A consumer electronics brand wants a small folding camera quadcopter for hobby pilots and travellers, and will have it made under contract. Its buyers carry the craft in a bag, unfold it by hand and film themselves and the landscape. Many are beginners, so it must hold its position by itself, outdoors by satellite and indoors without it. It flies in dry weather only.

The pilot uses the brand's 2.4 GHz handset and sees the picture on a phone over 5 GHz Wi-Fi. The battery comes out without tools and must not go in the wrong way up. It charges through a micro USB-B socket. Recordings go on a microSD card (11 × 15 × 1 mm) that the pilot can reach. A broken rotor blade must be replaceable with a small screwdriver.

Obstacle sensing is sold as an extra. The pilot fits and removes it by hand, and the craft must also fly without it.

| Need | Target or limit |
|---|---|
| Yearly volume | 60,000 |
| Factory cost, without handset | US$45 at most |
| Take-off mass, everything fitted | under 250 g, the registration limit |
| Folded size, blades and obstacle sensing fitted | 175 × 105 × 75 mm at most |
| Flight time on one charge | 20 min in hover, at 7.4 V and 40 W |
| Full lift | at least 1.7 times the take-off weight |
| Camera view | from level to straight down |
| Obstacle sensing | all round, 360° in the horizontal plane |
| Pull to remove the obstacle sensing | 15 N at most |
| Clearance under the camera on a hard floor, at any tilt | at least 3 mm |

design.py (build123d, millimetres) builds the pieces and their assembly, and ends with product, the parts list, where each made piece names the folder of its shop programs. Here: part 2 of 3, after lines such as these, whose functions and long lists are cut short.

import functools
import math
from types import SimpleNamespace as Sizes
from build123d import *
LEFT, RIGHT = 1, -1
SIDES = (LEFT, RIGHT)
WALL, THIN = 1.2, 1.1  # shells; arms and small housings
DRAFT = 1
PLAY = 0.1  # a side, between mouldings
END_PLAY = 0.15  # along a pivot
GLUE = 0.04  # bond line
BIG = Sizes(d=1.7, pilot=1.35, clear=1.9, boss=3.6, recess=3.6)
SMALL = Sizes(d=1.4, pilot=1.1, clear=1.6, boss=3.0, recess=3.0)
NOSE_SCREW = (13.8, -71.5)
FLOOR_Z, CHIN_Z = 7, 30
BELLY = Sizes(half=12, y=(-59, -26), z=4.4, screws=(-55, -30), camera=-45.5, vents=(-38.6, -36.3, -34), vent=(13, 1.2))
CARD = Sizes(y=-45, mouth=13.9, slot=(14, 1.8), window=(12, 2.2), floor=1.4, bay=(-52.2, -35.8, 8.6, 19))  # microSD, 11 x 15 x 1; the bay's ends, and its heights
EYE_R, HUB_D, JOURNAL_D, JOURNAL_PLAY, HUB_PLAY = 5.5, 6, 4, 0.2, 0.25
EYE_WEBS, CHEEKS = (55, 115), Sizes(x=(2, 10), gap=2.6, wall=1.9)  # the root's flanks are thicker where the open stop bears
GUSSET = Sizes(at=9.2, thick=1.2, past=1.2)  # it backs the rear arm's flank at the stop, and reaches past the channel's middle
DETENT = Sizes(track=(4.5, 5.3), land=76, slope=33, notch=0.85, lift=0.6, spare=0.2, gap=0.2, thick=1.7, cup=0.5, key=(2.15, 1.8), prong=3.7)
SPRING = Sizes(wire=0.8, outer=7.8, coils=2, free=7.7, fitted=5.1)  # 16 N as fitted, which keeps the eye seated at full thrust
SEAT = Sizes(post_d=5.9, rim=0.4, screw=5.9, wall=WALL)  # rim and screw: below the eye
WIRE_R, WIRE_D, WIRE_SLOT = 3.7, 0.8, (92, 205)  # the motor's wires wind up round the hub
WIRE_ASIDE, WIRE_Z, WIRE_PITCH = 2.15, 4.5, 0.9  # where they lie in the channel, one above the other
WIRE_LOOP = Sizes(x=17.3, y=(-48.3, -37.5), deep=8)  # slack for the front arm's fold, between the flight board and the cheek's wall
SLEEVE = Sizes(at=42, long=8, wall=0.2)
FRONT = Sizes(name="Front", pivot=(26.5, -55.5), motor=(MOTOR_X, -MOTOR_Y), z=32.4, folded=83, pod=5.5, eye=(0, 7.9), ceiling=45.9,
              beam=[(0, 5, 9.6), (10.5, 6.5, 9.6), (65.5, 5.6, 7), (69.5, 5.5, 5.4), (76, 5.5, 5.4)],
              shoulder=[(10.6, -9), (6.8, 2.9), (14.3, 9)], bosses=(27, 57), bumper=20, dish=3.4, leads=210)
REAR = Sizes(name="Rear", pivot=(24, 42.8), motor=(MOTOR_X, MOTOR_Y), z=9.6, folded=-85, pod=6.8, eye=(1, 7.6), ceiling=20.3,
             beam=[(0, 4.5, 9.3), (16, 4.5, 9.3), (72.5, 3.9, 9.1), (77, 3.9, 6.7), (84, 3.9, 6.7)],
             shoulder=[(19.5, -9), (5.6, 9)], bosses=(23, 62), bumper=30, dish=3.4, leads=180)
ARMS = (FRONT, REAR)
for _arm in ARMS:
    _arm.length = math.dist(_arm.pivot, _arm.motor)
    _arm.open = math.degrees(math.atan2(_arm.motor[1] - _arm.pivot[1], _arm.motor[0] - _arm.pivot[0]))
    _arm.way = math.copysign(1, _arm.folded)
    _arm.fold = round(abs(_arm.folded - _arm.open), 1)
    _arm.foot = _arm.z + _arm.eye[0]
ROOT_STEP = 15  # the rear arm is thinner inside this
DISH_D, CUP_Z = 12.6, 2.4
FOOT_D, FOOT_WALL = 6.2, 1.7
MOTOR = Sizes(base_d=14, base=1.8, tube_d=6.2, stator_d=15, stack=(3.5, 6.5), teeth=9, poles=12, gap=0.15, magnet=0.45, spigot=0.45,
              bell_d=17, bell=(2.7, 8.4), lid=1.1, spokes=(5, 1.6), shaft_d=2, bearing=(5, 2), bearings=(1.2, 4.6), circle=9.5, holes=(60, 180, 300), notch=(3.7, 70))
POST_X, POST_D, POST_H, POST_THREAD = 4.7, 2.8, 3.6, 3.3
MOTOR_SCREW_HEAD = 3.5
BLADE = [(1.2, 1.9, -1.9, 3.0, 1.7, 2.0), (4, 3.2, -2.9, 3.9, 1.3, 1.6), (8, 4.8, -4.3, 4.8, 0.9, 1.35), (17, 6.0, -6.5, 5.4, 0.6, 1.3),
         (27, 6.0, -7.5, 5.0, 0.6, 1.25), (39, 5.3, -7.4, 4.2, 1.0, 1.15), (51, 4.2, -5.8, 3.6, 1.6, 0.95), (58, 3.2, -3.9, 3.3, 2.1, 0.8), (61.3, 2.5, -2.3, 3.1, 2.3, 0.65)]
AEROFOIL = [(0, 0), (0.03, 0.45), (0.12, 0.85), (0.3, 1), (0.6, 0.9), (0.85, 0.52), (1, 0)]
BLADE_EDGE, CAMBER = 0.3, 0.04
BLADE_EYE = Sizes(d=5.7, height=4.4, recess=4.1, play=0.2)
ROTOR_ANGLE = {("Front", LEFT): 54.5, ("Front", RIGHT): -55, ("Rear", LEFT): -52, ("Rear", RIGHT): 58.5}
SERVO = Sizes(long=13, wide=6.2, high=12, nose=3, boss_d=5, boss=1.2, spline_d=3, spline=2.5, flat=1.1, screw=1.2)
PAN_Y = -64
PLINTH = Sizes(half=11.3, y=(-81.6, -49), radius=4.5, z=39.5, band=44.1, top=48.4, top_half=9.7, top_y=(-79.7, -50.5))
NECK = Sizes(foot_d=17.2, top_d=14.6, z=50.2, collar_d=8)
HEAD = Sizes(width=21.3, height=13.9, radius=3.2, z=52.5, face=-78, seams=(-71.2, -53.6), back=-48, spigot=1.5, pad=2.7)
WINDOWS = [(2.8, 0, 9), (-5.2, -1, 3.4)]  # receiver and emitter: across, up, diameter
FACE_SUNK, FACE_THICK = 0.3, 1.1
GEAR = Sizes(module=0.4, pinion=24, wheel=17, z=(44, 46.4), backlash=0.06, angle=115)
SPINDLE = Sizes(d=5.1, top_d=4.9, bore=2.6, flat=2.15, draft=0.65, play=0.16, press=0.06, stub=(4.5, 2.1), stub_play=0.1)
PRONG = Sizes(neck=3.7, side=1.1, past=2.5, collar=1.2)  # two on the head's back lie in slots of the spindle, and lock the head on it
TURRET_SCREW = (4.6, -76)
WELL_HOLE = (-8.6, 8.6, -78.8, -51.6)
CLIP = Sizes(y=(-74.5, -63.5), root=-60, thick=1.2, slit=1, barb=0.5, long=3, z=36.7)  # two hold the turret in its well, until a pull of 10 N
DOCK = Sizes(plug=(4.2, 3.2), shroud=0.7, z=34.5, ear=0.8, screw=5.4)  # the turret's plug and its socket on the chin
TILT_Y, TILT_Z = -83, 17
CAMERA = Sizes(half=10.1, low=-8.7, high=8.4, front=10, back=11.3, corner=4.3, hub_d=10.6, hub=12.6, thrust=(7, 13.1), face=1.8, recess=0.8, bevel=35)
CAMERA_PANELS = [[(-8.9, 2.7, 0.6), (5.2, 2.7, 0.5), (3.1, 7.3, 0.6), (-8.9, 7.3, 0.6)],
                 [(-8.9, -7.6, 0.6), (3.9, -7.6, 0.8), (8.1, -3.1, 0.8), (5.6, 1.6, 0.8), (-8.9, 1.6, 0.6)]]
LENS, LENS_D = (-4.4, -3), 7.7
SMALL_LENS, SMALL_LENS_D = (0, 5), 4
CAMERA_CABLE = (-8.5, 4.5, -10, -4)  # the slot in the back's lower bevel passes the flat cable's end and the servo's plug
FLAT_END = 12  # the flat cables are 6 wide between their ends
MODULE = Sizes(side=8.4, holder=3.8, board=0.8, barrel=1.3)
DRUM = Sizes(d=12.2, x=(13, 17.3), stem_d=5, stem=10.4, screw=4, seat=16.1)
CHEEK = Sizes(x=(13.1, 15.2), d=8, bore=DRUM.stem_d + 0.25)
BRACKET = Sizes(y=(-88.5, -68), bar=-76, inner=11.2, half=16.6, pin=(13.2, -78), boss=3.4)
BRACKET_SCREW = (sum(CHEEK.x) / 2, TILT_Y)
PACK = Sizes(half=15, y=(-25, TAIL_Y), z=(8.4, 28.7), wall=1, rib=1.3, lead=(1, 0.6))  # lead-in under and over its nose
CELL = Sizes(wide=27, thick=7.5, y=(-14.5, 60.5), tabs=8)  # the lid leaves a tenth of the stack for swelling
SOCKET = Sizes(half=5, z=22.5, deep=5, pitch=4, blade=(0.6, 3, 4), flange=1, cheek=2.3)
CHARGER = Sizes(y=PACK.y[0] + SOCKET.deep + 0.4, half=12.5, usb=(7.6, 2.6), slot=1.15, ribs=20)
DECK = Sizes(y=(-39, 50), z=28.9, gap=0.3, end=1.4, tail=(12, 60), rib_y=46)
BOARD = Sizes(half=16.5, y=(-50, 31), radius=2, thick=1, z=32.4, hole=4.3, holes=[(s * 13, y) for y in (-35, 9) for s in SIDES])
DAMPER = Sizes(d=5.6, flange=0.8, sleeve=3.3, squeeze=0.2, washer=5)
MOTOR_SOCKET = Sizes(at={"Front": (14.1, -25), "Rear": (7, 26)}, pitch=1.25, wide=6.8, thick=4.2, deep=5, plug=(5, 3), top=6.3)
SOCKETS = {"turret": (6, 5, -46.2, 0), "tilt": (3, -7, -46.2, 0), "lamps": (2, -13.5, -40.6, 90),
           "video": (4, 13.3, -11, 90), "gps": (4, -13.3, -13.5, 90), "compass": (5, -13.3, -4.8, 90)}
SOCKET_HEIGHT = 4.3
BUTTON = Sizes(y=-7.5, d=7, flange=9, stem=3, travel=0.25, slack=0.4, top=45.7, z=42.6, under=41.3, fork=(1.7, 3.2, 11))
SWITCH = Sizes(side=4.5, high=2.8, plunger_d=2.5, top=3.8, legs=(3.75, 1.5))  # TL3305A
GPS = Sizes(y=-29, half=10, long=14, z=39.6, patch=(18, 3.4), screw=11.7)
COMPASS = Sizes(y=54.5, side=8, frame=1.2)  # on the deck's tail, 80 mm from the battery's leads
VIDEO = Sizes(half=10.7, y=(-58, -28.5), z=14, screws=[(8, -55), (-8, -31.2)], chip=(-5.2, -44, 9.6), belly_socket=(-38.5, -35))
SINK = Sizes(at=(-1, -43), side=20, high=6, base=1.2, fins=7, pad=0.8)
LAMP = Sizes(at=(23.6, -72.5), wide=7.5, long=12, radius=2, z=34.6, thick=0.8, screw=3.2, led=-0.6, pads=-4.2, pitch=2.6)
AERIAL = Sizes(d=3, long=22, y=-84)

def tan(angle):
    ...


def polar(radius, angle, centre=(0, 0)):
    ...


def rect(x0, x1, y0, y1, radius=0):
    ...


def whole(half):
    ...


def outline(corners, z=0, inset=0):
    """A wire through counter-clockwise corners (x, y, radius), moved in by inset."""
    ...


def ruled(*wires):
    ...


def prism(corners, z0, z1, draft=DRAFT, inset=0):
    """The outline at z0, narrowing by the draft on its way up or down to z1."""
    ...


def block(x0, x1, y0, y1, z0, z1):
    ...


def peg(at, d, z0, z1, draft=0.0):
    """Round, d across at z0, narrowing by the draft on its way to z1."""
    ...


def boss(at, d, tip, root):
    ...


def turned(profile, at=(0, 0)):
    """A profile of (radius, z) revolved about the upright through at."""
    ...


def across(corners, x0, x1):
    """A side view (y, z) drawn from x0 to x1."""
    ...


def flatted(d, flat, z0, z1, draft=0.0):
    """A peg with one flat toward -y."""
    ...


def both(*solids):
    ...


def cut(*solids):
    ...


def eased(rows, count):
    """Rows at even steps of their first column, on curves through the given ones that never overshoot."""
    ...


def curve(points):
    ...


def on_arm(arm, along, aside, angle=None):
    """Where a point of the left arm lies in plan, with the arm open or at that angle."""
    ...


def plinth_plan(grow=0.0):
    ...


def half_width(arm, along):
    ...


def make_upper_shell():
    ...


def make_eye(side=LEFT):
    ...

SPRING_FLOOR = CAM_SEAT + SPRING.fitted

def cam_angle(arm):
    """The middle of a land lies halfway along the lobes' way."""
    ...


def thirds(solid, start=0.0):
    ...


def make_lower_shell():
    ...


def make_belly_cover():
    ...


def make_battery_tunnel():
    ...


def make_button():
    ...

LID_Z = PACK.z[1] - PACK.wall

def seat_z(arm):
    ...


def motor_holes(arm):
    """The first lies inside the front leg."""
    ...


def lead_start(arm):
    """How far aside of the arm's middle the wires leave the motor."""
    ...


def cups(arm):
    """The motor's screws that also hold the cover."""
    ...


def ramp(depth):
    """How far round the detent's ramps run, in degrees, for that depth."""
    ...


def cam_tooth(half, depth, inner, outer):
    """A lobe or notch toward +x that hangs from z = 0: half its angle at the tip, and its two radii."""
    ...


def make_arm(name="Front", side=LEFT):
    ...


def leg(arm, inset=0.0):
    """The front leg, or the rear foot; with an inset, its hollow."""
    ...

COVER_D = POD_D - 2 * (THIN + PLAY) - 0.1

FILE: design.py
def dish(arm, inset=0.0):
    return turned([(0, inset - arm.dish), (DISH_D / 2 - inset * 0.7, inset - arm.dish), (COVER_D / 2 - inset, -1), (COVER_D / 2 - inset, THIN + inset), (0, THIN + inset)], (arm.length, 0))


@functools.cache
def make_arm_cover(name="Front", side=LEFT):
    arm = FRONT if name == "Front" else REAR
    pod, start = (arm.length, 0), ROOT_STEP + 1.2 if arm.eye[0] else CHEEKS.x[1] + 0.3
    edge = [(start, half_width(arm, start)), *[(x, half) for x, half, _ in arm.beam[1:] if x > start + 1]]
    with BuildPart() as cover:
        with BuildSketch():
            Polygon(*[(x, THIN + PLAY - half) for x, half in edge], *[(x, half - THIN - PLAY) for x, half in edge[::-1]], align=None)
            if arm is FRONT:
                with Locations((EYE_R + 1.5, 0)):
                    Rectangle(start - EYE_R, 2 * (CHEEKS.gap - 2 * PLAY), align=(Align.MIN, Align.CENTER))
        extrude(amount=THIN)
        add([dish(arm), leg(arm)])
        cut(dish(arm, THIN), leg(arm, THIN if arm is FRONT else FOOT_WALL) & peg(pod, COVER_D - 1.8, 5, -40, 0.6))
        for x in arm.bosses:
            add(peg((x, 0), SMALL.recess + 1.9, THIN, CUP_Z))
            cut(peg((x, 0), SMALL.recess, 0, CUP_Z - 1), peg((x, 0), SMALL.clear, 0, CUP_Z))
        under = seat_z(arm) - THIN
        for at in cups(arm):
            add(boss(at, MOTOR_SCREW_HEAD + 2.2, under, THIN - arm.dish) & (dish(arm, 0.3) + peg(pod, COVER_D, 0, under)))
            cut(peg(at, MOTOR_SCREW_HEAD + PLAY, under - THIN, -arm.z - 1, -0.6) - (leg(arm) if arm is FRONT else []), peg(at, 1.8, -1, under))
        if side == RIGHT:
            mirror(about=Plane.XZ, mode=Mode.REPLACE)
    return cover.part


@functools.cache
def make_detent_cam():
    (inner, outer), bore, cup, (reach, wide) = DETENT.track, SEAT.post_d / 2 + PLAY, SPRING.outer / 2 + 0.15, DETENT.key
    web = DETENT.cup - DETENT.thick
    with BuildPart() as cam:
        add(turned([(bore, 0), (bore, web), (cup, web), (cup, -DETENT.thick), (outer, -DETENT.thick), (outer, 0)]))
        add(thirds(prism(rect(reach, bore + 0.3, -wide / 2, wide / 2), web, 0, 0)))
        # The keys run on as pointed prongs, which stand in the post's grooves before the spring is pressed
        levels = (web, wide), (0.7 - DETENT.prong, wide - 0.04), (-DETENT.prong, wide / 2)
        add(thirds(ruled(*[outline(rect(reach, bore + 1, -width / 2, width / 2), z) for z, width in levels]) & peg((0, 0), 2 * bore - 0.04, web, -DETENT.prong, 0.55)))
        cut(*thirds(cam_tooth(60 - DETENT.land / 2 - ramp(DETENT.notch), DETENT.notch, inner - 0.15, outer + 1), 60))
    return cam.part


def make_detent_spring():
    with BuildPart() as spring:
        Cylinder(SPRING.outer / 2, SPRING.fitted, align=(Align.CENTER, Align.CENTER, Align.MIN))
        Hole(SPRING.outer / 2 - SPRING.wire)
    return spring.part


def camber_line(row, offset=0):
    """Points from the leading to the trailing edge: on the mean line, or on the upper (1) or lower (-1) face."""
    x, lead, trail, high, low, thick = row
    return [(x, lead + (trail - lead) * u, high + (low - high) * u + CAMBER * (lead - trail) * 4 * u * (1 - u) + offset * (BLADE_EDGE + (thick - BLADE_EDGE) * full) / 2)
            for u, full in (AEROFOIL if offset else [(k / 4, 0) for k in range(5)])]


@functools.cache
def make_blade(hand=1):
    """hand 1 turns counter-clockwise, seen from above."""
    sections = []
    for row in eased(BLADE, 25):
        upper, lower = camber_line(row, 1), camber_line(row, -1)
        sections.append(Wire([curve(upper), Edge.make_line(upper[-1], lower[-1]), curve(lower[::-1]), Edge.make_line(lower[0], upper[0])]))
    with BuildPart() as blade:
        add(Solid.make_loft(sections))
        add([peg((0, 0), BLADE_EYE.d, BLADE_EYE.height / 2, end, DRAFT) for end in (0, BLADE_EYE.height)])
        with Locations((0, 0, BLADE_EYE.height)):
            CounterBoreHole((POST_D + BLADE_EYE.play) / 2, BLADE_EYE.recess / 2, BLADE_EYE.height - POST_H + END_PLAY)
        if hand < 0:
            mirror(about=Plane.XZ, mode=Mode.REPLACE)
    return blade.part


def make_motor_base():
    with BuildPart() as base:
        add([peg((0, 0), MOTOR.base_d, 0, MOTOR.base), peg((0, 0), MOTOR.tube_d, 0, MOTOR.bearings[1] + MOTOR.bearing[1])])
        cut(peg((0, 0), MOTOR.bearing[0] - 0.8, 0, 9), peg((0, 0), MOTOR.bearing[0], 0, MOTOR.bearings[0] + MOTOR.bearing[1]), peg((0, 0), MOTOR.bearing[0], MOTOR.bearings[1], 9))
        cut(*[peg(polar(MOTOR.circle / 2, a), 1.6, 0, MOTOR.base) for a in MOTOR.holes])
        inner, half = MOTOR.notch[0], MOTOR.notch[1] / 2
        cut(prism([(*polar(r, a), 0) for r, a in ((inner, -half), (10, -half), (10, half), (inner, half))], 0, MOTOR.base, 0))
    return base.part


TOOTH, SHOE, YOKE = 1.2, 0.6, 0.7


@functools.cache
def make_motor_stator():  # a stack of insulated laminations 0.2 thick
    with BuildPart() as stator:
        with BuildSketch(Plane.XY.offset(MOTOR.stack[0])):
            Circle(MOTOR.stator_d / 2)
            Circle(MOTOR.stator_d / 2 - SHOE, mode=Mode.SUBTRACT)
            with PolarLocations(MOTOR.stator_d / 2, MOTOR.teeth, 180 / MOTOR.teeth):
                Rectangle(2, 1, mode=Mode.SUBTRACT)
            with PolarLocations(0, MOTOR.teeth):
                Rectangle(MOTOR.stator_d / 2 - SHOE / 2, TOOTH, align=(Align.MIN, Align.CENTER))
            Circle(MOTOR.tube_d / 2 + YOKE)
            Circle(MOTOR.tube_d / 2, mode=Mode.SUBTRACT)
        extrude(amount=MOTOR.stack[1] - MOTOR.stack[0])
    return stator.part


def make_motor_winding():
    inner, outer, (z0, z1) = MOTOR.tube_d / 2 + YOKE + 0.1, MOTOR.stator_d / 2 - SHOE - 0.3, MOTOR.stack
    coil = Plane.YZ * (prism(rect(-1.3, 1.3, z0 - 0.7, z1 + 0.7, 0.8), inner, outer, 0) - prism(rect(-TOOTH / 2, TOOTH / 2, z0, z1), inner, outer, 0))
    with BuildPart() as winding:
        with PolarLocations(0, MOTOR.teeth):
            add(coil)
        add(turned([(inner + 0.3, z0 - 1), (inner + 1.1, z0 - 1), (inner + 1.1, z0 - 0.4), (inner + 0.3, z0 - 0.4)]))
    return winding.part


def make_motor_bearing():  # MR52
    with BuildPart() as bearing:
        Cylinder(MOTOR.bearing[0] / 2, MOTOR.bearing[1], align=(Align.CENTER, Align.CENTER, Align.MIN))
        Hole(MOTOR.shaft_d / 2 + 0.01)
    return bearing.part


CAN_R, CAN_TOP = MOTOR.stator_d / 2 + MOTOR.gap + MOTOR.magnet, MOTOR.bell[1] - MOTOR.lid


def make_motor_bell():
    top, r, shaft, clip = MOTOR.bell[1], MOTOR.bell_d / 2, MOTOR.shaft_d / 2, MOTOR.bearings[0] - 0.05
    inner, low = CAN_R - MOTOR.magnet, CAN_TOP - MOTOR.spigot
    with BuildPart() as bell:
        add(turned([(0, 0.3), (shaft, 0.3), (shaft, clip - 0.3), (shaft + 0.7, clip - 0.3), (shaft + 0.7, clip), (shaft, clip), (shaft, 6.65), (shaft + 0.6, 6.65),
                    (shaft + 0.6, CAN_TOP), (inner, CAN_TOP), (inner, low), (CAN_R, low), (CAN_R, CAN_TOP), (r, CAN_TOP),
                    (r, top - 0.3), (r - 0.3, top), (shaft, top), (shaft, top + 0.4), (0, top + 0.4)]))
        with BuildSketch(Plane.XY.offset(top)) as windows:
            Circle(r - 1.2)
            Rectangle(2 * r, MOTOR.spokes[0], mode=Mode.SUBTRACT)
            Rectangle(MOTOR.spokes[1], 2 * r, mode=Mode.SUBTRACT)
            fillet(windows.vertices(), 0.6)
        extrude(amount=-MOTOR.lid, mode=Mode.SUBTRACT)
        add(both(peg((POST_X, 0), POST_D, top, top + POST_H)))
        cut(*both(peg((POST_X, 0), 1.6, top + POST_H - POST_THREAD, top + POST_H)))
    return bell.part


def make_motor_flux_ring():
    """The bell's steel skirt, on a spigot of its top: it carries the flux from magnet to magnet."""
    with BuildPart() as ring:
        with BuildSketch(Plane.XY.offset(MOTOR.bell[0])):
            Circle(MOTOR.bell_d / 2)
            Circle(CAN_R, mode=Mode.SUBTRACT)
        extrude(amount=CAN_TOP - MOTOR.bell[0])
    return ring.part


def make_motor_magnets():
    with BuildPart() as magnets:
        with BuildSketch(Plane.XY.offset(MOTOR.stack[0] - 0.3)):
            Circle(CAN_R)
            Circle(CAN_R - MOTOR.magnet, mode=Mode.SUBTRACT)
            with PolarLocations(CAN_R - MOTOR.magnet, MOTOR.poles):
                Rectangle(1.6 * MOTOR.magnet, 0.6, mode=Mode.SUBTRACT)
        extrude(amount=MOTOR.stack[1] - MOTOR.stack[0] + 0.6)
    return magnets.part


# ---------------------------------------------------------------- turret

PINION_AT = polar(GEAR.module * (GEAR.pinion + GEAR.wheel) / 2, GEAR.angle, (0, PAN_Y))
PAN_LEAD = (PINION_AT[0] + SERVO.long - SERVO.nose - 1.3, PINION_AT[1] - SERVO.wide / 2)
SERVO_TOP = GEAR.z[0] - SERVO.boss - 0.2
BASE_TOP = PLINTH.z + THIN
STUB_END = GEAR.z[0] - SPINDLE.stub[1]
SLOT_Z = HEAD.z + HEAD.pad, HEAD.z + HEAD.pad + PRONG.side + 2 * PLAY


def plinth_body(inset=0.0):
    (y0, y1), (t0, t1), half = PLINTH.y, PLINTH.top_y, PLINTH.half
    r = PLINTH.radius
    foot = [(-half - 0.1, y0 - 0.1, r), (half + 0.1, y0 - 0.1, r), (half + 2.2, y1 + 2.4, r), (-half - 2.2, y1 + 2.4, r)]
    bevel = ruled(outline(foot, PLINTH.z - 2, inset), outline(foot, PLINTH.band - inset / 3, inset),
                  outline(rect(-PLINTH.top_half, PLINTH.top_half, t0, t1, r - 1), PLINTH.top - inset, inset * 0.7))
    return prism(plinth_plan(), PLINTH.z - bool(inset), 50, 0.6, inset) & bevel


@functools.cache
def make_plinth():
    axis, bore = (0, PAN_Y), (SPINDLE.d + SPINDLE.play) / 2
    with BuildPart() as plinth:
        add(plinth_body())
        add(turned([(0, PLINTH.top), (NECK.foot_d / 2, PLINTH.top), (NECK.top_d / 2, NECK.z), (NECK.collar_d / 2, NECK.z),
                    (NECK.collar_d / 2 - 0.1, HEAD.z - END_PLAY), (0, HEAD.z - END_PLAY)], axis))
        # Inside
        cut(plinth_body(THIN))
        cut(turned([(bore + 1.1, PLINTH.top - 2), (NECK.top_d / 2 + 1, PLINTH.top - 2), (NECK.top_d / 2 + 1, PLINTH.top - THIN),
                    (NECK.top_d / 2 - 0.5, NECK.z - THIN), (bore + 1.2, NECK.z - THIN)], axis))
        add(boss(axis, 2 * bore + 2, GEAR.z[1] + END_PLAY, PLINTH.top))
        cut(turned([(0, GEAR.z[1]), (bore + 0.4, GEAR.z[1]), (bore, GEAR.z[1] + 0.45), (bore - 0.06, HEAD.z), (0, HEAD.z)], axis))
        add(both(boss(TURRET_SCREW, BIG.boss, BASE_TOP + DOCK.ear, PLINTH.top - 0.5)))
        cut(*both(peg(TURRET_SCREW, BIG.pilot, BASE_TOP, PLINTH.top - THIN)))
    return plinth.part


def servo_plan(grow=0.0):
    x, y = PINION_AT
    return rect(x - SERVO.nose - grow, x - SERVO.nose + SERVO.long + grow, y - SERVO.wide / 2 - grow, y + SERVO.wide / 2 + grow, 0.3 + grow)


def lead_bay(grow=0.0):
    """The servo's lead rises beside its case."""
    x, y = PAN_LEAD
    return rect(x - 1.2 - grow, x + 1.2 + grow, y - 2.3 - grow, y + 1, 0.3 + grow)


def lead_window():
    """The sensor's lead leaves the spindle's foot toward the plug."""
    return prism(rect(-1.2, 1.2, PAN_Y - 7, PAN_Y, 0.5), STUB_END + 0.1, PLINTH.z - 1, -DRAFT)


def dock_plan(grow=0.0):
    """The turret's plug, with one corner cut off as its key."""
    x, y, key = DOCK.plug[0] / 2 + grow, DOCK.plug[1] / 2 + grow, 0.8 + grow / 2
    return [(-x, -y, 0), (x - key, -y, 0), (x, key - y, 0), (x, y, 0), (-x, y, 0)]


CLIP_X, BARB_Z = WELL_HOLE[1] - PLAY, PLINTH.z - THIN - CLIP.barb - 0.02


@functools.cache
def make_turret_base():
    low, axis, (tip, free), ring = SERVO_TOP - SERVO.high, (0, PAN_Y), CLIP.y, GEAR.z[0] - END_PLAY
    bore, peak = (SPINDLE.stub[0] + SPINDLE.stub_play) / 2, WELL_HOLE[1] + CLIP.barb
    with BuildPart() as base:
        add(prism(plinth_plan(-THIN - PLAY), PLINTH.z, BASE_TOP, 0))
        cut(*both(block(CLIP_X - CLIP.thick - CLIP.slit, PLINTH.half, tip - CLIP.slit, free, PLINTH.z, BASE_TOP)))
        add([prism(plan, PLINTH.z, low - 1, 0.6) for plan in (servo_plan(1.3), lead_bay(1.25))])
        # The spindle's lower bearing and the servo's pocket fix the gears' distance in one moulding
        add(boss(axis, 2 * bore + 2, ring, BASE_TOP))
        cut(turned([(0, PLINTH.z), (bore + 0.05, PLINTH.z), (bore, STUB_END), (bore, ring - 0.3), (bore + 0.3, ring), (0, ring)], axis), lead_window())
        cut(prism(servo_plan(GLUE), low, BASE_TOP + 1, -0.55), prism(lead_bay(), low, BASE_TOP + 1, -0.55))
        # Clips
        barb = [(CLIP_X - 0.1, CLIP.z), (peak, BARB_Z - 0.2), (peak, BARB_Z), (CLIP_X - 0.1, BARB_Z + peak - CLIP_X + 0.1)]
        add(both(prism(rect(CLIP_X - CLIP.thick, CLIP_X, tip, CLIP.root), BASE_TOP, CLIP.z, 0.55),
                 Solid.extrude(Face(Wire.make_polygon([(x, tip + 0.2, z) for x, z in barb])), (0, CLIP.long, 0))))
        cut(*both(peg(TURRET_SCREW, BIG.clear, PLINTH.z, BASE_TOP)), Pos(0, TURRET_SCREW[1]) * prism(dock_plan(PLAY), PLINTH.z, BASE_TOP, 0))
    return base.part


def make_turret_plug():
    x = TURRET_SCREW[0]
    with BuildPart() as plug:
        add([prism(rect(-x - 1.6, x + 1.6, -1.8, 1.8, 1), BASE_TOP, BASE_TOP + DOCK.ear, 0), prism(dock_plan(), DOCK.z + 2.1, BASE_TOP + DOCK.ear + 1.2, 0)])
        add(prism(dock_plan(), DOCK.z + 2.1, DOCK.z + 1.7, 40))
        cut(*both(peg((x, 0), BIG.clear, BASE_TOP, BASE_TOP + DOCK.ear)))
    return plug.part


def make_turret_socket():
    (wide, deep), top = (size / 2 + DOCK.shroud for size in DOCK.plug), PLINTH.z - 0.3
    with BuildPart() as socket:
        add([prism(rect(-DOCK.screw - 1.6, DOCK.screw + 1.6, -deep, deep, 1), DOCK.z, DOCK.z + DOCK.ear, 0), block(-wide, wide, -deep, deep, DOCK.z, top)])
        cut(prism(dock_plan(-0.02), DOCK.z + 1.5, top, 0), prism(dock_plan(-0.02), top - 0.4, top, -40), *both(peg((DOCK.screw, 0), SMALL.clear, DOCK.z, top)))
    return socket.part


def teeth(count, z0, z1):
    """An involute spur gear, 20 degrees, with a tooth toward +x."""
    pitch = GEAR.module * count / 2
    base, root, tip = pitch * math.cos(math.radians(20)), pitch - 1.25 * GEAR.module, pitch + GEAR.module
    involute = lambda r: math.degrees(math.sqrt(max((r / base) ** 2 - 1, 0)) - math.acos(min(base / r, 1)))
    half = lambda r: 90 / count - math.degrees(GEAR.backlash / 4 / pitch) + involute(pitch) - involute(r)
    edges = []
    for k in range(count):
        mid, after = 360 * k / count, 360 * (k + 1) / count
        up, down = ([(*polar(r, mid + way * half(r)), z0) for r in (root, pitch, tip)[::-way]] for way in (-1, 1))
        edges += [Edge.make_three_point_arc(*up), Edge.make_line(up[-1], down[0]), Edge.make_three_point_arc(*down),
                  Edge.make_line(down[-1], (*polar(root, after - half(root)), z0))]
    return Solid.extrude(Face(Wire(edges)), (0, 0, z1 - z0))


def spindle_slots():
    """One in each side above the head's pad, widening toward the back."""
    slot = rect(PRONG.neck / 2, SPINDLE.d, *SLOT_Z)
    return both(Plane.XZ * prism(slot, SPINDLE.d / 2, -SPINDLE.d, -HEAD_DRAFT))


@functools.cache
def make_spindle():
    top = SLOT_Z[1] + PRONG.collar
    with BuildPart() as spindle:
        add(teeth(GEAR.wheel, *GEAR.z).rotate(Axis.Z, GEAR.angle))
        add(peg((0, 0), SPINDLE.d, GEAR.z[1], top, SPINDLE.draft))
        add(peg((0, 0), SPINDLE.stub[0], GEAR.z[0], STUB_END))
        cut(block(-3, 3, -3, -SPINDLE.flat, HEAD.z, top))
        chamfer([edge for end in (0, -1) for edge in spindle.faces().sort_by(Axis.Z)[end].edges()], 0.2)
        cut(peg((0, 0), SPINDLE.bore + 0.1, STUB_END, top, 0.55), *spindle_slots())
    return spindle.part


@functools.cache
def make_pinion():
    with BuildPart() as pinion:
        add(teeth(GEAR.pinion, *GEAR.z).rotate(Axis.Z, GEAR.angle + 180 + 180 / GEAR.pinion))
        cut(flatted(SERVO.spline_d + 0.04, SERVO.flat + 0.02, GEAR.z[0] - 1, GEAR.z[1] + 1))
    return pinion.part


# The head's pieces lie with z forward from the pan axis and y up from the head's middle.
FACE_Z, FRONT_SEAM, BACK_SEAM, BACK_Z = (PAN_Y - y for y in (HEAD.face, *HEAD.seams, HEAD.back))
HEAD_PLAN = rect(-HEAD.width / 2, HEAD.width / 2, -HEAD.height / 2, HEAD.height / 2, HEAD.radius)
HEAD_DRAFT, SEAM_EDGE, SPIGOT_WALL = 0.55, 0.2, 1.1
BACK_INSET = (FRONT_SEAM - BACK_SEAM) * tan(HEAD_DRAFT)


def head_loft(*levels):
    return ruled(*[outline(HEAD_PLAN, z, inset) for z, inset in levels])


@functools.cache
def make_turret_bezel():
    ledge, spigot = FACE_Z - FACE_SUNK - FACE_THICK, THIN + GLUE + 0.03
    with BuildPart() as bezel:
        add(head_loft((FRONT_SEAM, 0), (FACE_Z - 0.6, 0.07), (FACE_Z - 0.15, 0.25), (FACE_Z, 0.55)))
        add(prism(HEAD_PLAN, FRONT_SEAM, FRONT_SEAM - HEAD.spigot, 0, spigot))
        cut(prism(HEAD_PLAN, ledge, FACE_Z + 1, -DRAFT, WALL + 0.05), prism(HEAD_PLAN, FRONT_SEAM - 2, FACE_Z, 0.55, spigot + SPIGOT_WALL))
    return bezel.part


def spindle_socket():
    return Plane.XZ * flatted(SPINDLE.top_d - SPINDLE.press, SPINDLE.flat - SPINDLE.press / 2, HEAD.height / 2 - HEAD.pad - 0.01, HEAD.height / 2 + 30, -SPINDLE.draft).rotate(Axis.Z, 180)


@functools.cache
def make_turret_sleeve():
    low = -HEAD.height / 2
    with BuildPart() as sleeve:
        add(head_loft((BACK_SEAM, BACK_INSET + SEAM_EDGE), (BACK_SEAM + SEAM_EDGE, BACK_INSET), (FRONT_SEAM - SEAM_EDGE, 0), (FRONT_SEAM, SEAM_EDGE)))
        # Inside
        cut(head_loft((BACK_SEAM, THIN + 0.1), (0, THIN + 0.2), (FRONT_SEAM, THIN)))
        pad = rect(-4, 4, low + 0.6, low + HEAD.pad)
        add([prism(pad, 0, way * 4, 0.6) for way in (1, -1)])
        cut(spindle_socket())
    return sleeve.part


@functools.cache
def make_turret_back():
    spigot = THIN + 0.1 + GLUE + 0.02
    with BuildPart() as back:
        add(head_loft((BACK_SEAM, BACK_INSET), (BACK_Z + 0.9, BACK_INSET + 0.5), (BACK_Z + 0.25, BACK_INSET + 0.85), (BACK_Z, BACK_INSET + 1.4)))
        add(prism(HEAD_PLAN, BACK_SEAM, BACK_SEAM + HEAD.spigot, 0, spigot))
        cut(prism(HEAD_PLAN, BACK_SEAM + 2, BACK_Z + THIN, DRAFT, spigot + SPIGOT_WALL))
        # The prongs grow from ribs on the floor and slide in over the sleeve's pad
        x, y, root = PRONG.neck / 2 + PLAY, HEAD.pad + PLAY - HEAD.height / 2, BACK_Z + THIN / 2
        prong, nose = rect(x, x + PRONG.side, y, y + PRONG.side), PRONG.past - 0.5
        add(both(prism(prong, nose, root, -HEAD_DRAFT), prism(prong, nose, PRONG.past, 25),
                 prism(rect(x, x + PRONG.side, y - PRONG.side / 2, y + PRONG.side / 2), BACK_SEAM + HEAD.spigot, root, -HEAD_DRAFT)))
    return back.part


@functools.cache
def make_turret_face():
    back = FACE_Z - FACE_SUNK - FACE_THICK
    with BuildPart() as face:
        add(prism(HEAD_PLAN, back, back + FACE_THICK, 0, WALL + 0.05 + GLUE))
        for x, y, d in WINDOWS:
            add(peg((x, y), d + 1.4, back + FACE_THICK, back + FACE_THICK + 0.2, 30))
            cut(peg((x, y), d + PLAY, back, FACE_Z))
    return face.part


SENSOR_BOARD = FRONT_SEAM - HEAD.spigot


def make_range_sensor():
    front = FACE_Z - FACE_SUNK - FACE_THICK
    with BuildPart() as sensor:
        add(prism(HEAD_PLAN, SENSOR_BOARD - 0.8, SENSOR_BOARD - GLUE, 0, THIN + 0.35))
        add([peg((x, y), d, SENSOR_BOARD - 0.1, front + 0.4) for x, y, d in WINDOWS])
        add(block(-2.5, 2.5, 0.5, 3.5, SENSOR_BOARD - 2, SENSOR_BOARD - 0.8))
    return sensor.part


def make_lens(d, rise, rim=0.5):
    with BuildPart() as lens:
        with BuildSketch(Plane.XZ):
            with BuildLine():
                Polyline((0, rim + rise), (0, 0), (d / 2, 0), (d / 2, rim))
                TangentArc((0, rim + rise), (d / 2, rim), tangent=(1, 0))
            make_face()
        revolve(axis=Axis.Z)
    return lens.part


def make_servo_case():
    with BuildPart() as case:
        add(prism(rect(-SERVO.nose, SERVO.long - SERVO.nose, -SERVO.wide / 2, SERVO.wide / 2, 0.4), 0, -SERVO.high, 0))
        add(peg((0, 0), SERVO.boss_d, 0, SERVO.boss))
        cut(peg((0, 0), SERVO.spline_d + 0.04, SERVO.boss, -2))
    return case.part


def make_servo_output():
    with BuildPart() as output:
        add([peg((0, 0), SERVO.spline_d, -2, SERVO.boss + 0.2), flatted(SERVO.spline_d, SERVO.flat, SERVO.boss + 0.2, SERVO.boss + SERVO.spline)])
        chamfer(output.faces().sort_by(Axis.Z)[-1].edges(), 0.2)
        cut(peg((0, 0), SERVO.screw, 0, SERVO.boss + SERVO.spline))
    return output.part


# ---------------------------------------------------------------- camera: z forward from the tilt axis, y up

CAMERA_PLAN = [(-CAMERA.half, CAMERA.low, 1.2), (CAMERA.half - CAMERA.corner, CAMERA.low, 1.2), (CAMERA.half, CAMERA.low + CAMERA.corner, 1.2),
               (CAMERA.half, CAMERA.high, 1.2), (-CAMERA.half, CAMERA.high, 1.2)]
TILT_SERVO_X = CAMERA.half - THIN - 0.2


def on_tilt_axis(d, x0, x1):
    return Plane.YZ * peg((0, 0), d, x0, x1)


def camera_back_body(inset=0.0):
    """The back is bevelled above and below, to swing clear of the chin."""
    high, low, back = CAMERA.high - inset * 0.4, CAMERA.low + inset * 0.4, inset - CAMERA.back
    side = [(low - 2, 2), (low - 2, inset - 3), (-4.4 + inset * 0.4, back), (4.4 - inset * 0.4, back), (high + 2, inset - 3), (high + 2, 2)]
    return prism(CAMERA_PLAN, 0, -14, 0.6, inset) & across(side, -15, 15)


def camera_hubs(way, inset=0.0):
    """The halves of both hubs on that side of the axis."""
    return on_tilt_axis(CAMERA.hub_d - 2 * inset, -20, 20) & prism(rect(-CAMERA.hub, CAMERA.hub, -9, 9), 0, way * 9, 0.6, inset)


def thrust_rings(way):
    """They leave the camera little end play between the bracket's cheeks."""
    d, x = CAMERA.thrust
    return on_tilt_axis(d, -20, 20) & prism(rect(-x, x, -9, 9), 0, way * 9, 0.6)


def camera_bores(way, wall=THIN):
    return [camera_hubs(way, wall), on_tilt_axis(DRUM.stem_d + 2 * PLAY, -20, 20)]


def camera_slot():
    return prism(rect(*CAMERA_CABLE, 0.6), -5.5, -CAMERA.back - 1, -0.6)


@functools.cache
def make_camera_front():
    inner = CAMERA.front - CAMERA.face
    with BuildPart() as front:
        add([ruled(outline(CAMERA_PLAN), outline(CAMERA_PLAN, CAMERA.front - 0.4, 0.1), outline(CAMERA_PLAN, CAMERA.front, 0.45)), camera_hubs(1), thrust_rings(1)])
        cut(prism(CAMERA_PLAN, 0, inner, 0.6, THIN), *camera_bores(1))
        cut(*[prism(panel, CAMERA.front, CAMERA.front - CAMERA.recess, CAMERA.bevel) for panel in CAMERA_PANELS])
        cut(peg(LENS, LENS_D + PLAY, inner - 1, CAMERA.front), peg(SMALL_LENS, SMALL_LENS_D + PLAY, inner - 1, CAMERA.front))
    return front.part


@functools.cache
def make_camera_back():
    half, far = SERVO.wide / 2 + GLUE, TILT_SERVO_X - SERVO.high - GLUE
    inside = camera_back_body(0.5)
    with BuildPart() as back:
        add([camera_back_body(), camera_hubs(-1), thrust_rings(-1)])
        cut(camera_back_body(THIN), *camera_bores(-1))
        for corners in (rect(1, 2.2, half, CAMERA.high), rect(5.2, 6.4, CAMERA.low, -half), rect(far - 1.2, far, -2, 2)):
            add(prism(corners, -CAMERA.back, -4, 0.55) & inside)
        for y in (CAMERA.high - THIN - 0.58, CAMERA.low + THIN + 0.58):
            add([prism(rect(1, 4, y - 0.48, y + 0.48), 0, 1.2, 0), prism(rect(1, 4, y - 0.75, y + 0.75), 0, -8, -0.6) & inside])
        cut(camera_slot())
    return back.part


@functools.cache
def make_camera_eye():
    with BuildPart() as eye:
        add(turned([(0, -1), (SMALL_LENS_D / 2 + 0.15, -1), (SMALL_LENS_D / 2 + 0.15, 0), (SMALL_LENS_D / 2, 0), (SMALL_LENS_D / 2, 1.2),
                    (SMALL_LENS_D / 2 - 0.4, 1.2), (0.9, 0.6), (0, 0.6)]))
        add(Pos(0, 0, 0.55) * make_lens(1.6, 0.3, 0.1))
    return eye.part


def make_camera_module():
    half = MODULE.side / 2
    with BuildPart() as module:
        add(block(-half, half, -half, half, -MODULE.holder - MODULE.board, 0))
        add(peg((0, 0), LENS_D, 0, MODULE.barrel))
        cut(peg((0, 0), LENS_D - 0.9, MODULE.barrel, MODULE.barrel - 0.7))
    return module.part

def cheek_side(grow=0.0):
    """The bracket's cheek seen from the side, round the tilt axis."""
    half, top = CHEEK.d / 2 + grow, CHIN_Z - WALL / 2 - TILT_Z
    return Wire([Edge.make_three_point_arc((-half, 0), (0, -half), (half, 0)),
                 *Wire.make_polygon([(half, 0), (half + 0.3, top), (-half - 0.3, top), (-half, 0)], close=False).edges()])


def drum_pilot(x0, x1):
    return Pos(0, TILT_Y, TILT_Z + DRUM.screw) * on_tilt_axis(SMALL.pilot, x0, x1)


@functools.cache
def make_camera_bracket():
    plate, (x0, x1) = CHIN_Z - WALL, CHEEK.x
    cheek = Solid.extrude(Face(Plane.YZ.offset(x0 - 1) * Pos(TILT_Y, TILT_Z) * cheek_side()), (5, 0, 0))
    with BuildPart() as bracket:
        with BuildSketch(Plane.XY.offset(plate)) as frame:
            Polygon(*whole([(BRACKET.inner, BRACKET.bar), (BRACKET.inner, BRACKET.y[0]), (x1 + 0.6, BRACKET.y[0]), (x1 + 0.6, BRACKET.bar - 2),
                            (BRACKET.half, BRACKET.bar), (BRACKET.half, BRACKET.y[1])]), align=None)
            fillet(frame.vertices(), 1)
            with Locations(*[(s * NOSE_SCREW[0], NOSE_SCREW[1]) for s in SIDES]):
                Circle(BIG.clear / 2, mode=Mode.SUBTRACT)
        extrude(amount=WALL)
        add(both(cheek & prism(rect(x0, x1, TILT_Y - 9, TILT_Y + 9), CHIN_Z, TILT_Z - 9, 0.55), peg(BRACKET.pin, 1.6, CHIN_Z, CHIN_Z + WALL, 3)))
        add(both(boss(BRACKET_SCREW, SMALL.boss, CHIN_Z - BRACKET.boss - 1, plate)))
        cut(Pos(0, TILT_Y, TILT_Z) * on_tilt_axis(CHEEK.bore, -20, 20), drum_pilot(-20, 20), *both(peg(BRACKET_SCREW, SMALL.pilot, CHIN_Z, CHIN_Z - BRACKET.boss)))
    return bracket.part


def drum_notch():
    """Where the bracket's cheek comes through the drum's rim."""
    return block(-CHEEK.d / 2 - 0.2, CHEEK.d / 2 + 0.2, 0, DRUM.d / 2 + 1, DRUM.x[0] - 1, CHEEK.x[1] + PLAY) - peg((0, 0), DRUM.stem_d + 2, 0, DRUM.x[1])


@functools.cache
def make_drum():
    """z outward along the tilt axis, y up."""
    (x0, x1), r = DRUM.x, DRUM.d / 2
    with BuildPart() as drum:
        add(turned([(r - WALL, x0), (r, x0), (r - 0.07, x1 - 0.5), (r - 0.5, x1), (r - 2, x1), (r - 2.2, x1 - 0.2), (0, x1 - 0.2), (0, DRUM.stem), (DRUM.stem_d / 2 - 0.25, DRUM.stem),
                    (DRUM.stem_d / 2 - 0.03, DRUM.stem + 0.25), (DRUM.stem_d / 2 + 0.02, CHEEK.x[1] - 0.08), (DRUM.stem_d / 2 + 0.6, CHEEK.x[1] - 0.08), (DRUM.stem_d / 2 + 0.6, x1 - 1.3), (r - WALL - 0.05, x1 - 1.3)]))
        cut(drum_notch())
        # The screw's seat, and the socket that is pressed on the servo's output
        add(boss((0, DRUM.screw), SMALL.boss + 0.4, CHEEK.x[1] - 0.08, DRUM.seat))
        cut(peg((0, DRUM.screw), SMALL.clear, CHEEK.x[1] - 0.08, x1), peg((0, DRUM.screw), SMALL.recess - 0.2, DRUM.seat, x1))
        cut(flatted(SERVO.spline_d - 0.05, SERVO.flat - 0.02, DRUM.stem, x1 - 1.3, 0.6), peg((0, 0), SERVO.spline_d + 0.4, DRUM.stem, DRUM.stem + 0.3, 45))
    return drum.part


# ---------------------------------------------------------------- boards and bought parts

def make_flight_board():
    with BuildPart() as board:
        with BuildSketch():
            with Locations((0, sum(BOARD.y) / 2)):
                RectangleRounded(2 * BOARD.half, BOARD.y[1] - BOARD.y[0], BOARD.radius)
            with Locations(*BOARD.holes):
                Circle(BOARD.hole / 2, mode=Mode.SUBTRACT)
        extrude(amount=BOARD.thick)
    return board.part


def make_lamp_board():
    with BuildPart() as board:
        with BuildSketch():
            RectangleRounded(LAMP.wide, LAMP.long, LAMP.radius)
            with Locations((0, LAMP.screw)):
                Circle(SMALL.clear / 2, mode=Mode.SUBTRACT)
        extrude(amount=LAMP.thick)
    return board.part


def cross_recess(d, top):
    arm = rect(-d / 2, d / 2, -d / 9, d / 9)
    slot = ruled(outline(arm, top), outline(rect(-d / 6, d / 6, -d / 9, d / 9), top - d / 3))
    return slot, slot.rotate(Axis.Z, 90)


def make_screw(d, length, head, high, point):
    """A pan head with a cross recess; point is the length of its taper."""
    with BuildPart() as screw:
        add(turned([(0, -length), (d / 2 - point / 2, -length), (d / 2, point - length), (d / 2, 0), (head / 2, 0), (head / 2, high * 0.55), (head / 3, high), (0, high)]))
        cut(*cross_recess(d, high))
    return screw.part


def make_tapping_screw(size, length):
    return make_screw(size.d, length, round(1.9 * size.d, 1), 0.83 * size.d, 0.8 * size.d)


def make_wafer_screw(d, high, length=3, head=3.8):
    with BuildPart() as screw:
        add(turned([(0, -length), (d / 2 - 0.2, -length), (d / 2, 0.2 - length), (d / 2, 0), (head / 2, 0), (head / 2, high - 0.2), (head / 2 - 0.2, high), (0, high)]))
        cut(*cross_recess(d + 0.1, high))
    return screw.part


def make_board_screw():
    with BuildPart() as screw:
        add([make_tapping_screw(BIG, 5), peg((0, 0), DAMPER.washer, 0, 0.4)])
    return screw.part


def make_gps_module():
    with BuildPart() as module:
        add(prism(rect(-GPS.half, GPS.half, -GPS.long, GPS.long, 2), 0, 0.8, 0))
        add(block(-8, 8, -7, 7, -1.8, 0))
        cut(*[peg((0, way * GPS.screw), SMALL.clear, -1, 1) for way in (1, -1)])
    return module.part


def make_gps_patch():
    half = GPS.patch[0] / 2
    with BuildPart() as patch:
        add([prism(rect(-half, half, -half, half, 2), 0, GPS.patch[1] - 0.3, 0), peg((0, 1.5), 2, 0, GPS.patch[1])])
    return patch.part


def make_shield_foil():
    with BuildPart() as foil:
        Box(2 * GPS.half, 16, 0.1, align=(Align.CENTER, Align.CENTER, Align.MAX))
    return foil.part


def make_compass():
    half = COMPASS.side / 2
    with BuildPart() as compass:
        add([block(-half, half, -half, half, 0, 1), block(-1.5, 1.5, 0, 3, 1, 1.9)])
    return compass.part


def make_video_board():
    (y0, y1), (x, y, chip), slot, end = VIDEO.y, VIDEO.chip, CARD.slot[0], FLAT_END / 2
    with BuildPart() as board:
        add([prism(rect(-VIDEO.half, VIDEO.half, y0, y1, 1.5), 0, 1, 0), block(0, CARD.mouth, CARD.y - slot / 2, CARD.y + slot / 2, 0, 1)])
        add(block(CARD.mouth - slot, CARD.mouth, CARD.y - slot / 2, CARD.y + slot / 2, 1, 1 + CARD.slot[1]))  # push-push card slot
        cut(block(CARD.mouth - slot + 1, CARD.mouth, CARD.y - 5.6, CARD.y + 5.6, 1.35, 2.45))
        add([block(x - chip / 2, x + chip / 2, y - chip / 2, y + chip / 2, 1, 2.2), block(-4, 3, y1 - 7, y1 - 1, 1, 2.4)])  # processor, radio
        add([block(LENS[0] - end, LENS[0] + end, y0 + 0.3, y0 + 4, 1, 2.2), block(-end, end, *VIDEO.belly_socket, -1.2, 0)])  # the cameras' flat cable sockets
        cut(*[peg(at, SMALL.clear, -1, 2) for at in VIDEO.screws])
    return board.part


def make_heat_sink():
    """On its adhesive pad, which lies on the video processor."""
    x, y, chip = VIDEO.chip
    with BuildPart() as sink:
        with Locations((*SINK.at, SINK.pad)):
            Box(SINK.side, SINK.side, SINK.base, align=(Align.CENTER, Align.CENTER, Align.MIN))
            with GridLocations(1, (SINK.side - 0.8) / (SINK.fins - 1), 1, SINK.fins):
                Box(SINK.side, 0.8, SINK.high, align=(Align.CENTER, Align.CENTER, Align.MIN))
        add(block(x - chip / 2, x + chip / 2, y - chip / 2, y + chip / 2, 0, SINK.pad))
    return sink.part


def make_wire_sleeve():
    with BuildPart() as sleeve:
        with BuildSketch(Plane.YZ):
            SlotCenterToCenter(2 * WIRE_PITCH, WIRE_D + 2 * SLEEVE.wall, rotation=90)
            SlotCenterToCenter(2 * WIRE_PITCH, WIRE_D, rotation=90, mode=Mode.SUBTRACT)
        extrude(amount=SLEEVE.long / 2, both=True)
    return sleeve.part


def make_aerial():
    with BuildPart() as aerial:
        add(turned([(0, 0), (AERIAL.d / 2, 0), (AERIAL.d / 2, AERIAL.long / 2), (0.7, AERIAL.long / 2 + 1), (0.7, AERIAL.long), (0, AERIAL.long)]))
    return aerial.part


def make_socket(ways):  # JST SH, top entry
    with BuildPart() as socket:
        Box(ways + 2, 2.9, SOCKET_HEIGHT, align=(Align.CENTER, Align.CENTER, Align.MIN))
        cut(block(-ways / 2 - 0.4, ways / 2 + 0.4, -0.6, 1.1, 1.3, SOCKET_HEIGHT), block(-0.3, 0.3, -1, 0, 1.3, SOCKET_HEIGHT))
    return socket.part


def make_plug(ways):
    with BuildPart() as plug:
        add([block(-ways / 2 - 0.42, ways / 2 + 0.42, -0.62, 1.12, 1.3, SOCKET_HEIGHT), block(-0.3, 0.3, -1, 0, 1.3, SOCKET_HEIGHT),
             block(-ways / 2 - 1, ways / 2 + 1, -1.3, 1.4, SOCKET_HEIGHT, SOCKET_HEIGHT + 1.2)])
    return plug.part


def motor_plug_plan(grow=0.0):
    """With the rib that keys it."""
    x, y = (size / 2 + grow for size in MOTOR_SOCKET.plug)
    return [(-x, -y, 0), (x, -y, 0), (x, y - 0.5, 0), (0.8 + grow, y - 0.5, 0), (0.8 + grow, y, 0), (-0.8 - grow, y, 0), (-0.8 - grow, y - 0.5, 0), (-x, y - 0.5, 0)]


def make_motor_socket():  # Molex Micro-Lock Plus 1.25
    with BuildPart() as socket:
        Box(MOTOR_SOCKET.wide, MOTOR_SOCKET.thick, MOTOR_SOCKET.deep, align=(Align.CENTER, Align.CENTER, Align.MIN))
        cut(prism(motor_plug_plan(-0.02), 1.3, MOTOR_SOCKET.deep, 0))
    return socket.part


def make_motor_plug():
    with BuildPart() as plug:
        add(prism(motor_plug_plan(), 1.3, MOTOR_SOCKET.top, 0))
    return plug.part


def make_switch_body():
    with BuildPart() as body:
        Box(SWITCH.side, SWITCH.side, SWITCH.high, align=(Align.CENTER, Align.CENTER, Align.MIN))
        with Locations(*[(0, s * SWITCH.legs[1]) for s in SIDES]):
            Box(2 * SWITCH.legs[0], 0.7, 0.3, align=(Align.CENTER, Align.CENTER, Align.MIN))
        cut(peg((0, 0), SWITCH.plunger_d + 0.06, SWITCH.high, 1))
    return body.part


def make_switch_plunger():
    with BuildPart() as plunger:
        add(peg((0, 0), SWITCH.plunger_d, 1 + BUTTON.travel, SWITCH.top))
    return plunger.part


def make_cell():
    with BuildPart() as cell:
        add(Plane.XZ * prism(rect(-CELL.wide / 2, CELL.wide / 2, 0, CELL.thick, 1.5), -CELL.y[0], -CELL.y[1], 0))
    return cell.part


def contact_blades(grow=0.0):
    thick, high, long = SOCKET.blade
    x, z = SOCKET.pitch / 2, (SOCKET.z + LID_Z) / 2
    return both(block(x - thick / 2 - grow, x + thick / 2 + grow, PACK.y[0] - 1, PACK.y[0] + long + grow, z - high / 2 - grow, z + high / 2 + grow))


def make_battery_socket():
    y, flange, half = PACK.y[0], PACK.y[0] + PACK.wall + 0.05 + GLUE, SOCKET.half + SOCKET.flange
    with BuildPart() as socket:
        add([block(-SOCKET.half, SOCKET.half, y + 0.1, y + SOCKET.deep, SOCKET.z, LID_Z), block(-half, half, flange, flange + SOCKET.flange, SOCKET.z, LID_Z)])
        cut(*contact_blades(0.02))
    return socket.part


def make_battery_plug():
    y, flange, half = PACK.y[0], PACK.y[0] - DECK.end - GLUE, SOCKET.half + SOCKET.flange
    with BuildPart() as plug:
        add([block(-SOCKET.half, SOCKET.half, y - 4, y - 0.15, SOCKET.z, LID_Z), block(-half, half, flange - SOCKET.flange, flange, SOCKET.z, LID_Z), *contact_blades()])
    return plug.part


def make_charger():
    (wide, thick), y = CHARGER.usb, CHARGER.y
    with BuildPart() as charger:
        add(block(-CHARGER.half, CHARGER.half, y - 0.4, y + 0.4, PACK.z[0] + PACK.wall, LID_Z))
        add([block(-wide / 2, wide / 2, y + 0.4, y + 0.4 + thick, LID_Z - 4.5, PACK.z[1] - 0.2), *both(block(1, 6, y + 0.4, y + 1.8, 13, 18))])
        cut(block(0.3 - wide / 2, wide / 2 - 0.3, y + 0.75, y + 0.05 + thick, LID_Z - 2.7, PACK.z[1]))  # micro USB B
    return charger.part


# ---------------------------------------------------------------- places

CORNERS = [(arm, side) for arm in ARMS for side in SIDES]
DOWN, FORWARD = Rot(180, 0, 0), Rot(90, 0, 0)
BOARD_TOP = BOARD.z + BOARD.thick
AT_HEAD = Pos(0, PAN_Y, HEAD.z + HEAD.height / 2) * FORWARD
AT_CAMERA = Pos(0, TILT_Y, TILT_Z) * FORWARD
AT_PAN_SERVO = Pos(*PINION_AT, SERVO_TOP)
AT_TILT_SERVO = Location(Plane((TILT_SERVO_X, TILT_Y, TILT_Z), x_dir=(0, 1, 0), z_dir=(1, 0, 0)))
AT_DRUMS = [Location(Plane((0, TILT_Y, TILT_Z), x_dir=(0, side, 0), z_dir=(side, 0, 0))) for side in SIDES]
AT_MODULES = [AT_CAMERA * Pos(*LENS, CAMERA.front - CAMERA.face), Pos(0, BELLY.camera, BELLY.z + THIN) * DOWN]


def at_arm(arm, side):
    return Pos(side * arm.pivot[0], arm.pivot[1], arm.z) * Rot(0, 0, 90 - side * (90 - arm.open))


def at_motor(arm, side):
    return at_arm(arm, side) * Pos(arm.length, 0, seat_z(arm)) * Rot(0, 0, side * arm.leads)


def at_rotor(arm, side):
    return Pos(side * arm.motor[0], arm.motor[1], arm.z + seat_z(arm)) * Rot(0, 0, ROTOR_ANGLE[arm.name, side])


def at_blades(arm, side):
    return [at_rotor(arm, side) * Rot(0, 0, turn) * Pos(POST_X, 0, MOTOR.bell[1]) for turn in (0, 180)]


def hand(arm, side):
    return side if arm is REAR else -side


def at_motor_screw(arm, side, at, under):
    return at_arm(arm, side) * Pos(at[0], side * at[1], seat_z(arm) - under) * DOWN


def at_detent(arm, side, depth):
    return Pos(side * arm.pivot[0], arm.pivot[1], arm.foot - depth) * Rot(0, 0, 90 - side * (90 - cam_angle(arm)))


def at_sockets(ways):
    return [Pos(x, y, BOARD_TOP) * Rot(0, 0, turn) for count, x, y, turn in SOCKETS.values() if count == ways]


def at_motor_socket(arm, side):
    """x runs from pin 1 to pin 3, and the plug comes from +z."""
    x, y = MOTOR_SOCKET.at[arm.name]
    if arm is FRONT:
        return Pos(side * x, y, BOARD_TOP) * Rot(0, 0, side * 90)
    return Location(Plane((side * x, y, BOARD_TOP + MOTOR_SOCKET.thick / 2), x_dir=(-1, 0, 0), z_dir=(0, 1, 0)))


def rounded(stretches):
    """Marks (body, point, direction) along stretches of (body, corners), each corner rounded as far as its legs allow."""
    bodies, corners = zip(*[(body, Vector(corner)) for body, stretch in stretches for corner in stretch])
    legs = [b - a for a, b in zip(corners, corners[1:])]
    turns = [0, *[tan(a.get_angle(b) / 2) for a, b in zip(legs, legs[1:])], 0]
    room = [leg.length / max(a + b, 0.01) for leg, a, b in zip(legs, turns, turns[1:])]
    marks = [(bodies[0], corners[0], legs[0].normalized())]
    for k in range(1, len(legs)):
        radius, come, go = min(room[k - 1], room[k], 8), legs[k - 1].normalized(), legs[k].normalized()
        middle = corners[k] + (go - come).normalized() * radius * (math.hypot(1, turns[k]) - 1)
        marks += [(bodies[k], corners[k] - come * radius * turns[k], come), *[(bodies[k], middle, (come + go).normalized())] * (turns[k] > 0.5),
                  (bodies[k], corners[k] + go * radius * turns[k], go)]
    marks.append((bodies[-1], corners[-1], legs[-1].normalized()))
    return [mark for mark, after in zip(marks, marks[1:]) if (mark[1] - after[1]).length > 0.4] + marks[-1:]


def harness(d, finishes, *stretches):
    """One core for each finish, laid side by side round the same way."""
    marks, cores = rounded(stretches), []
    ring = d / 2 / math.sin(math.pi / len(finishes)) if len(finishes) > 1 else 0
    for k, finish in enumerate(finishes):
        (u, v), aside, through = polar(ring, 360 * k / len(finishes)), Plane((0, 0, 0), z_dir=marks[0][2]).x_dir, []
        for body, at, way in marks:
            aside = (aside - way * aside.dot(way)).normalized()
            through.append([body, [round(c, 2) for c in at + aside * u + way.cross(aside) * v], [round(c, 3) for c in way]])
        cores.append({"d": d, "finish": finish, "through": through})
    return cores


def wire(d, finish, *stretches):
    return harness(d, [finish], *stretches)[0]


def motor_wire(arm, side, phase):
    """Phase 0, 1 or 2 leaves every motor in the same order, for pin 1, 2 or 3: its corners in the arm, and from the hinge's slack loop to its plug."""
    k = phase if side * arm.way > 0 else 2 - phase
    end, seat, hug, z, start = arm.length, seat_z(arm), -arm.way, WIRE_Z + WIRE_PITCH * (k - 1), lead_start(arm) - arm.way * WIRE_PITCH * (k - 1)
    detour = [(GUSSET.at + along, -(GUSSET.past + CHEEKS.gap) / 2, z) for along in (2.6, -2)] * (arm is REAR)
    inside = [(end - 4.4, start, seat + 2.5), (end - 4.4, start, seat - 0.3), (end - 11, start, seat - 0.3), (end - 19, hug * WIRE_ASIDE, z), (18, hug * WIRE_ASIDE, z), *detour, (4.3, hug * 1, z),
              *[(*polar(WIRE_R + 0.25, hug * (75 + 40 * n)), z + n * (arm.eye[1] - 3) / 3) for n in range(4)]]
    top, pin = arm.z + inside[-1][2], (at_motor_socket(arm, side) * Pos((phase - 1) * MOTOR_SOCKET.pitch, 0, MOTOR_SOCKET.top)).position
    x, y, high = abs(pin.X), pin.Y, pin.Z
    if arm is FRONT:
        lane, down, up, low = WIRE_LOOP.x, WIRE_LOOP.y[0] + WIRE_PITCH * k, WIRE_LOOP.y[1] - WIRE_PITCH * k, top - WIRE_LOOP.deep
        loop = [(23.4, -49.6, top), (lane, down, top), (lane, down, low), (lane, up, low), (lane, up, top + 0.6), (x, y, top + 1.3), (x, y, high)]
    else:
        rise, under, lane = 20 - 2 * (k - 1), (DECK.z + THIN + BOARD.z) / 2, 13.4 - 0.9 * (k - 1)
        loop = [(21.3, 37.2, top), (17.3, 33.4 - 0.3 * k, top), (17.3, 27.4 - 0.3 * k, top - 5), (17.3, 40 - rise, top - 5), (16.95, 40 - rise, under - 2.2), (16.9, 40 - rise, under + 0.5),
                (lane, 45 - rise, under), (lane, 39 - k, under), (x, 39 - k, high), (x, y, high)]
    inside = [(*on_arm(arm, along, aside), arm.z + up) for along, aside, up in inside]
    return [[(side * x, y, z) for x, y, z in corners] for corners in (inside, loop)]


def plug_top(name, rise=0.0):
    return *SOCKETS[name][1:3], BOARD_TOP + SOCKET_HEIGHT + 1.2 + rise


def pair(at, z):
    return [Pos(side * at[0], at[1], z) for side in SIDES]


if __name__ == "__main__":
    base, stator, winding, bearing, bell, magnets = (make() for make in (make_motor_base, make_motor_stator, make_motor_winding, make_motor_bearing, make_motor_bell, make_motor_magnets))
    pivot_screw, nose_screw, turret_screw = (make_tapping_screw(BIG, length) for length in (15, 10, 6))
    small_screw, board_screw, spring = make_tapping_screw(SMALL, 4), make_board_screw(), make_detent_spring()
    motor_screw, short_motor_screw = (make_wafer_screw(1.6, 0.8, length, MOTOR_SCREW_HEAD) for length in (4, 3))
    blade_screw, drum_screw, motor_socket, motor_plug = make_wafer_screw(1.6, 0.7), make_tapping_screw(SMALL, 3), make_motor_socket(), make_motor_plug()
    servo_case, servo_output, module, lamp, cell, aerial = make_servo_case(), make_servo_output(), make_camera_module(), make_lamp_board(), make_cell(), make_aerial()
    glass, sleeve, flux_ring = make_lens(LENS_D - 0.9 - GLUE, 0.4, 0.2), make_wire_sleeve(), make_motor_flux_ring()
    sockets, plugs = ({ways: make(ways) for ways in (2, 3, 4, 5, 6)} for make in (make_socket, make_plug))
    lens_z = FACE_Z - FACE_SUNK - FACE_THICK + 0.4
    assembly = Compound(children=[
        Pos() * make_lower_shell(),  # Lower shell-1
        Pos() * make_upper_shell(),  # Upper shell-1
        Pos() * make_belly_cover(),  # Belly cover-1
        Pos() * make_battery_tunnel(),  # Battery tunnel-1
        Pos() * make_eye(LEFT),  # Left eye-1
        Pos() * make_eye(RIGHT),  # Right eye-1
        Pos(0, BUTTON.y) * make_button(),  # Power button-1
        at_arm(FRONT, LEFT) * make_arm("Front", LEFT),  # Front left arm-1
        at_arm(FRONT, RIGHT) * make_arm("Front", RIGHT),  # Front right arm-1
        at_arm(REAR, LEFT) * make_arm("Rear", LEFT),  # Rear left arm-1
        at_arm(REAR, RIGHT) * make_arm("Rear", RIGHT),  # Rear right arm-1
        at_arm(FRONT, LEFT) * make_arm_cover("Front", LEFT),  # Front left cover-1
        at_arm(FRONT, RIGHT) * make_arm_cover("Front", RIGHT),  # Front right cover-1
        *[at_arm(REAR, side) * make_arm_cover("Rear") for side in SIDES],  # Rear cover
        *[at_detent(*corner, DETENT.gap) * make_detent_cam() for corner in CORNERS],  # Detent cam
        *[at_detent(*corner, SPRING_FLOOR) * spring for corner in CORNERS],  # Detent spring
        *[at_arm(arm, side) * Pos(SLEEVE.at, -side * arm.way * WIRE_ASIDE, WIRE_Z) * sleeve for arm, side in CORNERS],  # Wire sleeve
        *[at_motor(*corner) * base for corner in CORNERS],  # Motor base
        *[at_motor(*corner) * stator for corner in CORNERS],  # Motor stator
        *[at_motor(*corner) * winding for corner in CORNERS],  # Motor winding
        *[at_motor(*corner) * Pos(0, 0, z) * bearing for corner in CORNERS for z in MOTOR.bearings],  # Motor bearing
        *[at_rotor(*corner) * bell for corner in CORNERS],  # Motor bell
        *[at_rotor(*corner) * flux_ring for corner in CORNERS],  # Motor flux ring
        *[at_rotor(*corner) * magnets for corner in CORNERS],  # Motor magnets
        *[place * make_blade(1) for corner in CORNERS if hand(*corner) > 0 for place in at_blades(*corner)],  # Blade A
        *[place * make_blade(-1) for corner in CORNERS if hand(*corner) < 0 for place in at_blades(*corner)],  # Blade B
        *[place * Pos(0, 0, POST_H) * blade_screw for corner in CORNERS for place in at_blades(*corner)],  # Blade screw
        *[at_motor_screw(arm, side, at, 2 * THIN) * motor_screw for arm, side in CORNERS for at in cups(arm)],  # Motor screw
        *[at_motor_screw(FRONT, side, motor_holes(FRONT)[0], THIN) * short_motor_screw for side in SIDES],  # Short motor screw
        *[at_arm(arm, side) * Pos(x, 0, CUP_Z - 1) * DOWN * small_screw for arm, side in CORNERS for x in arm.bosses],  # Cover screw
        *[place * DOWN * pivot_screw for arm in ARMS for place in pair(arm.pivot, arm.foot - SEAT.screw)],  # Pivot screw
        *[place * DOWN * nose_screw for place in pair(NOSE_SCREW, CHIN_Z - WALL)],  # Nose screw
        Pos() * make_plinth(),  # Turret plinth-1
        Pos() * make_turret_base(),  # Turret base-1
        Pos(0, PAN_Y) * make_spindle(),  # Turret spindle-1
        Pos(*PINION_AT) * make_pinion(),  # Turret pinion-1
        Pos(*PINION_AT, GEAR.z[1]) * make_wafer_screw(SERVO.screw, 0.55),  # Pinion screw-1
        AT_HEAD * make_turret_sleeve(),  # Turret sleeve-1
        AT_HEAD * make_turret_bezel(),  # Turret bezel-1
        AT_HEAD * make_turret_back(),  # Turret back-1
        AT_HEAD * make_turret_face(),  # Turret face-1
        AT_HEAD * make_range_sensor(),  # Range sensor-1
        AT_HEAD * Pos(*WINDOWS[0][:2], lens_z) * make_lens(WINDOWS[0][2], 0.9),  # Receiver lens-1
        AT_HEAD * Pos(*WINDOWS[1][:2], lens_z) * make_lens(WINDOWS[1][2], 0.3),  # Emitter lens-1
        *[place * DOWN * turret_screw for place in pair(TURRET_SCREW, PLINTH.z)],  # Turret screw
        Pos(0, TURRET_SCREW[1]) * make_turret_plug(),  # Turret plug-1
        Pos(0, TURRET_SCREW[1]) * make_turret_socket(),  # Turret socket-1
        *[place * small_screw for place in pair((DOCK.screw, TURRET_SCREW[1]), DOCK.z + DOCK.ear)],  # Socket screw
        *[place * servo_case for place in (AT_PAN_SERVO, AT_TILT_SERVO)],  # Servo case
        *[place * servo_output for place in (AT_PAN_SERVO, AT_TILT_SERVO)],  # Servo output
        Pos() * make_camera_bracket(),  # Camera bracket-1
        *[place * small_screw for place in pair(BRACKET_SCREW, CHIN_Z + WALL)],  # Bracket screw
        *[place * make_drum() for place in AT_DRUMS],  # Camera drum
        *[place * Pos(0, DRUM.screw, DRUM.seat) * drum_screw for place in AT_DRUMS],  # Drum screw
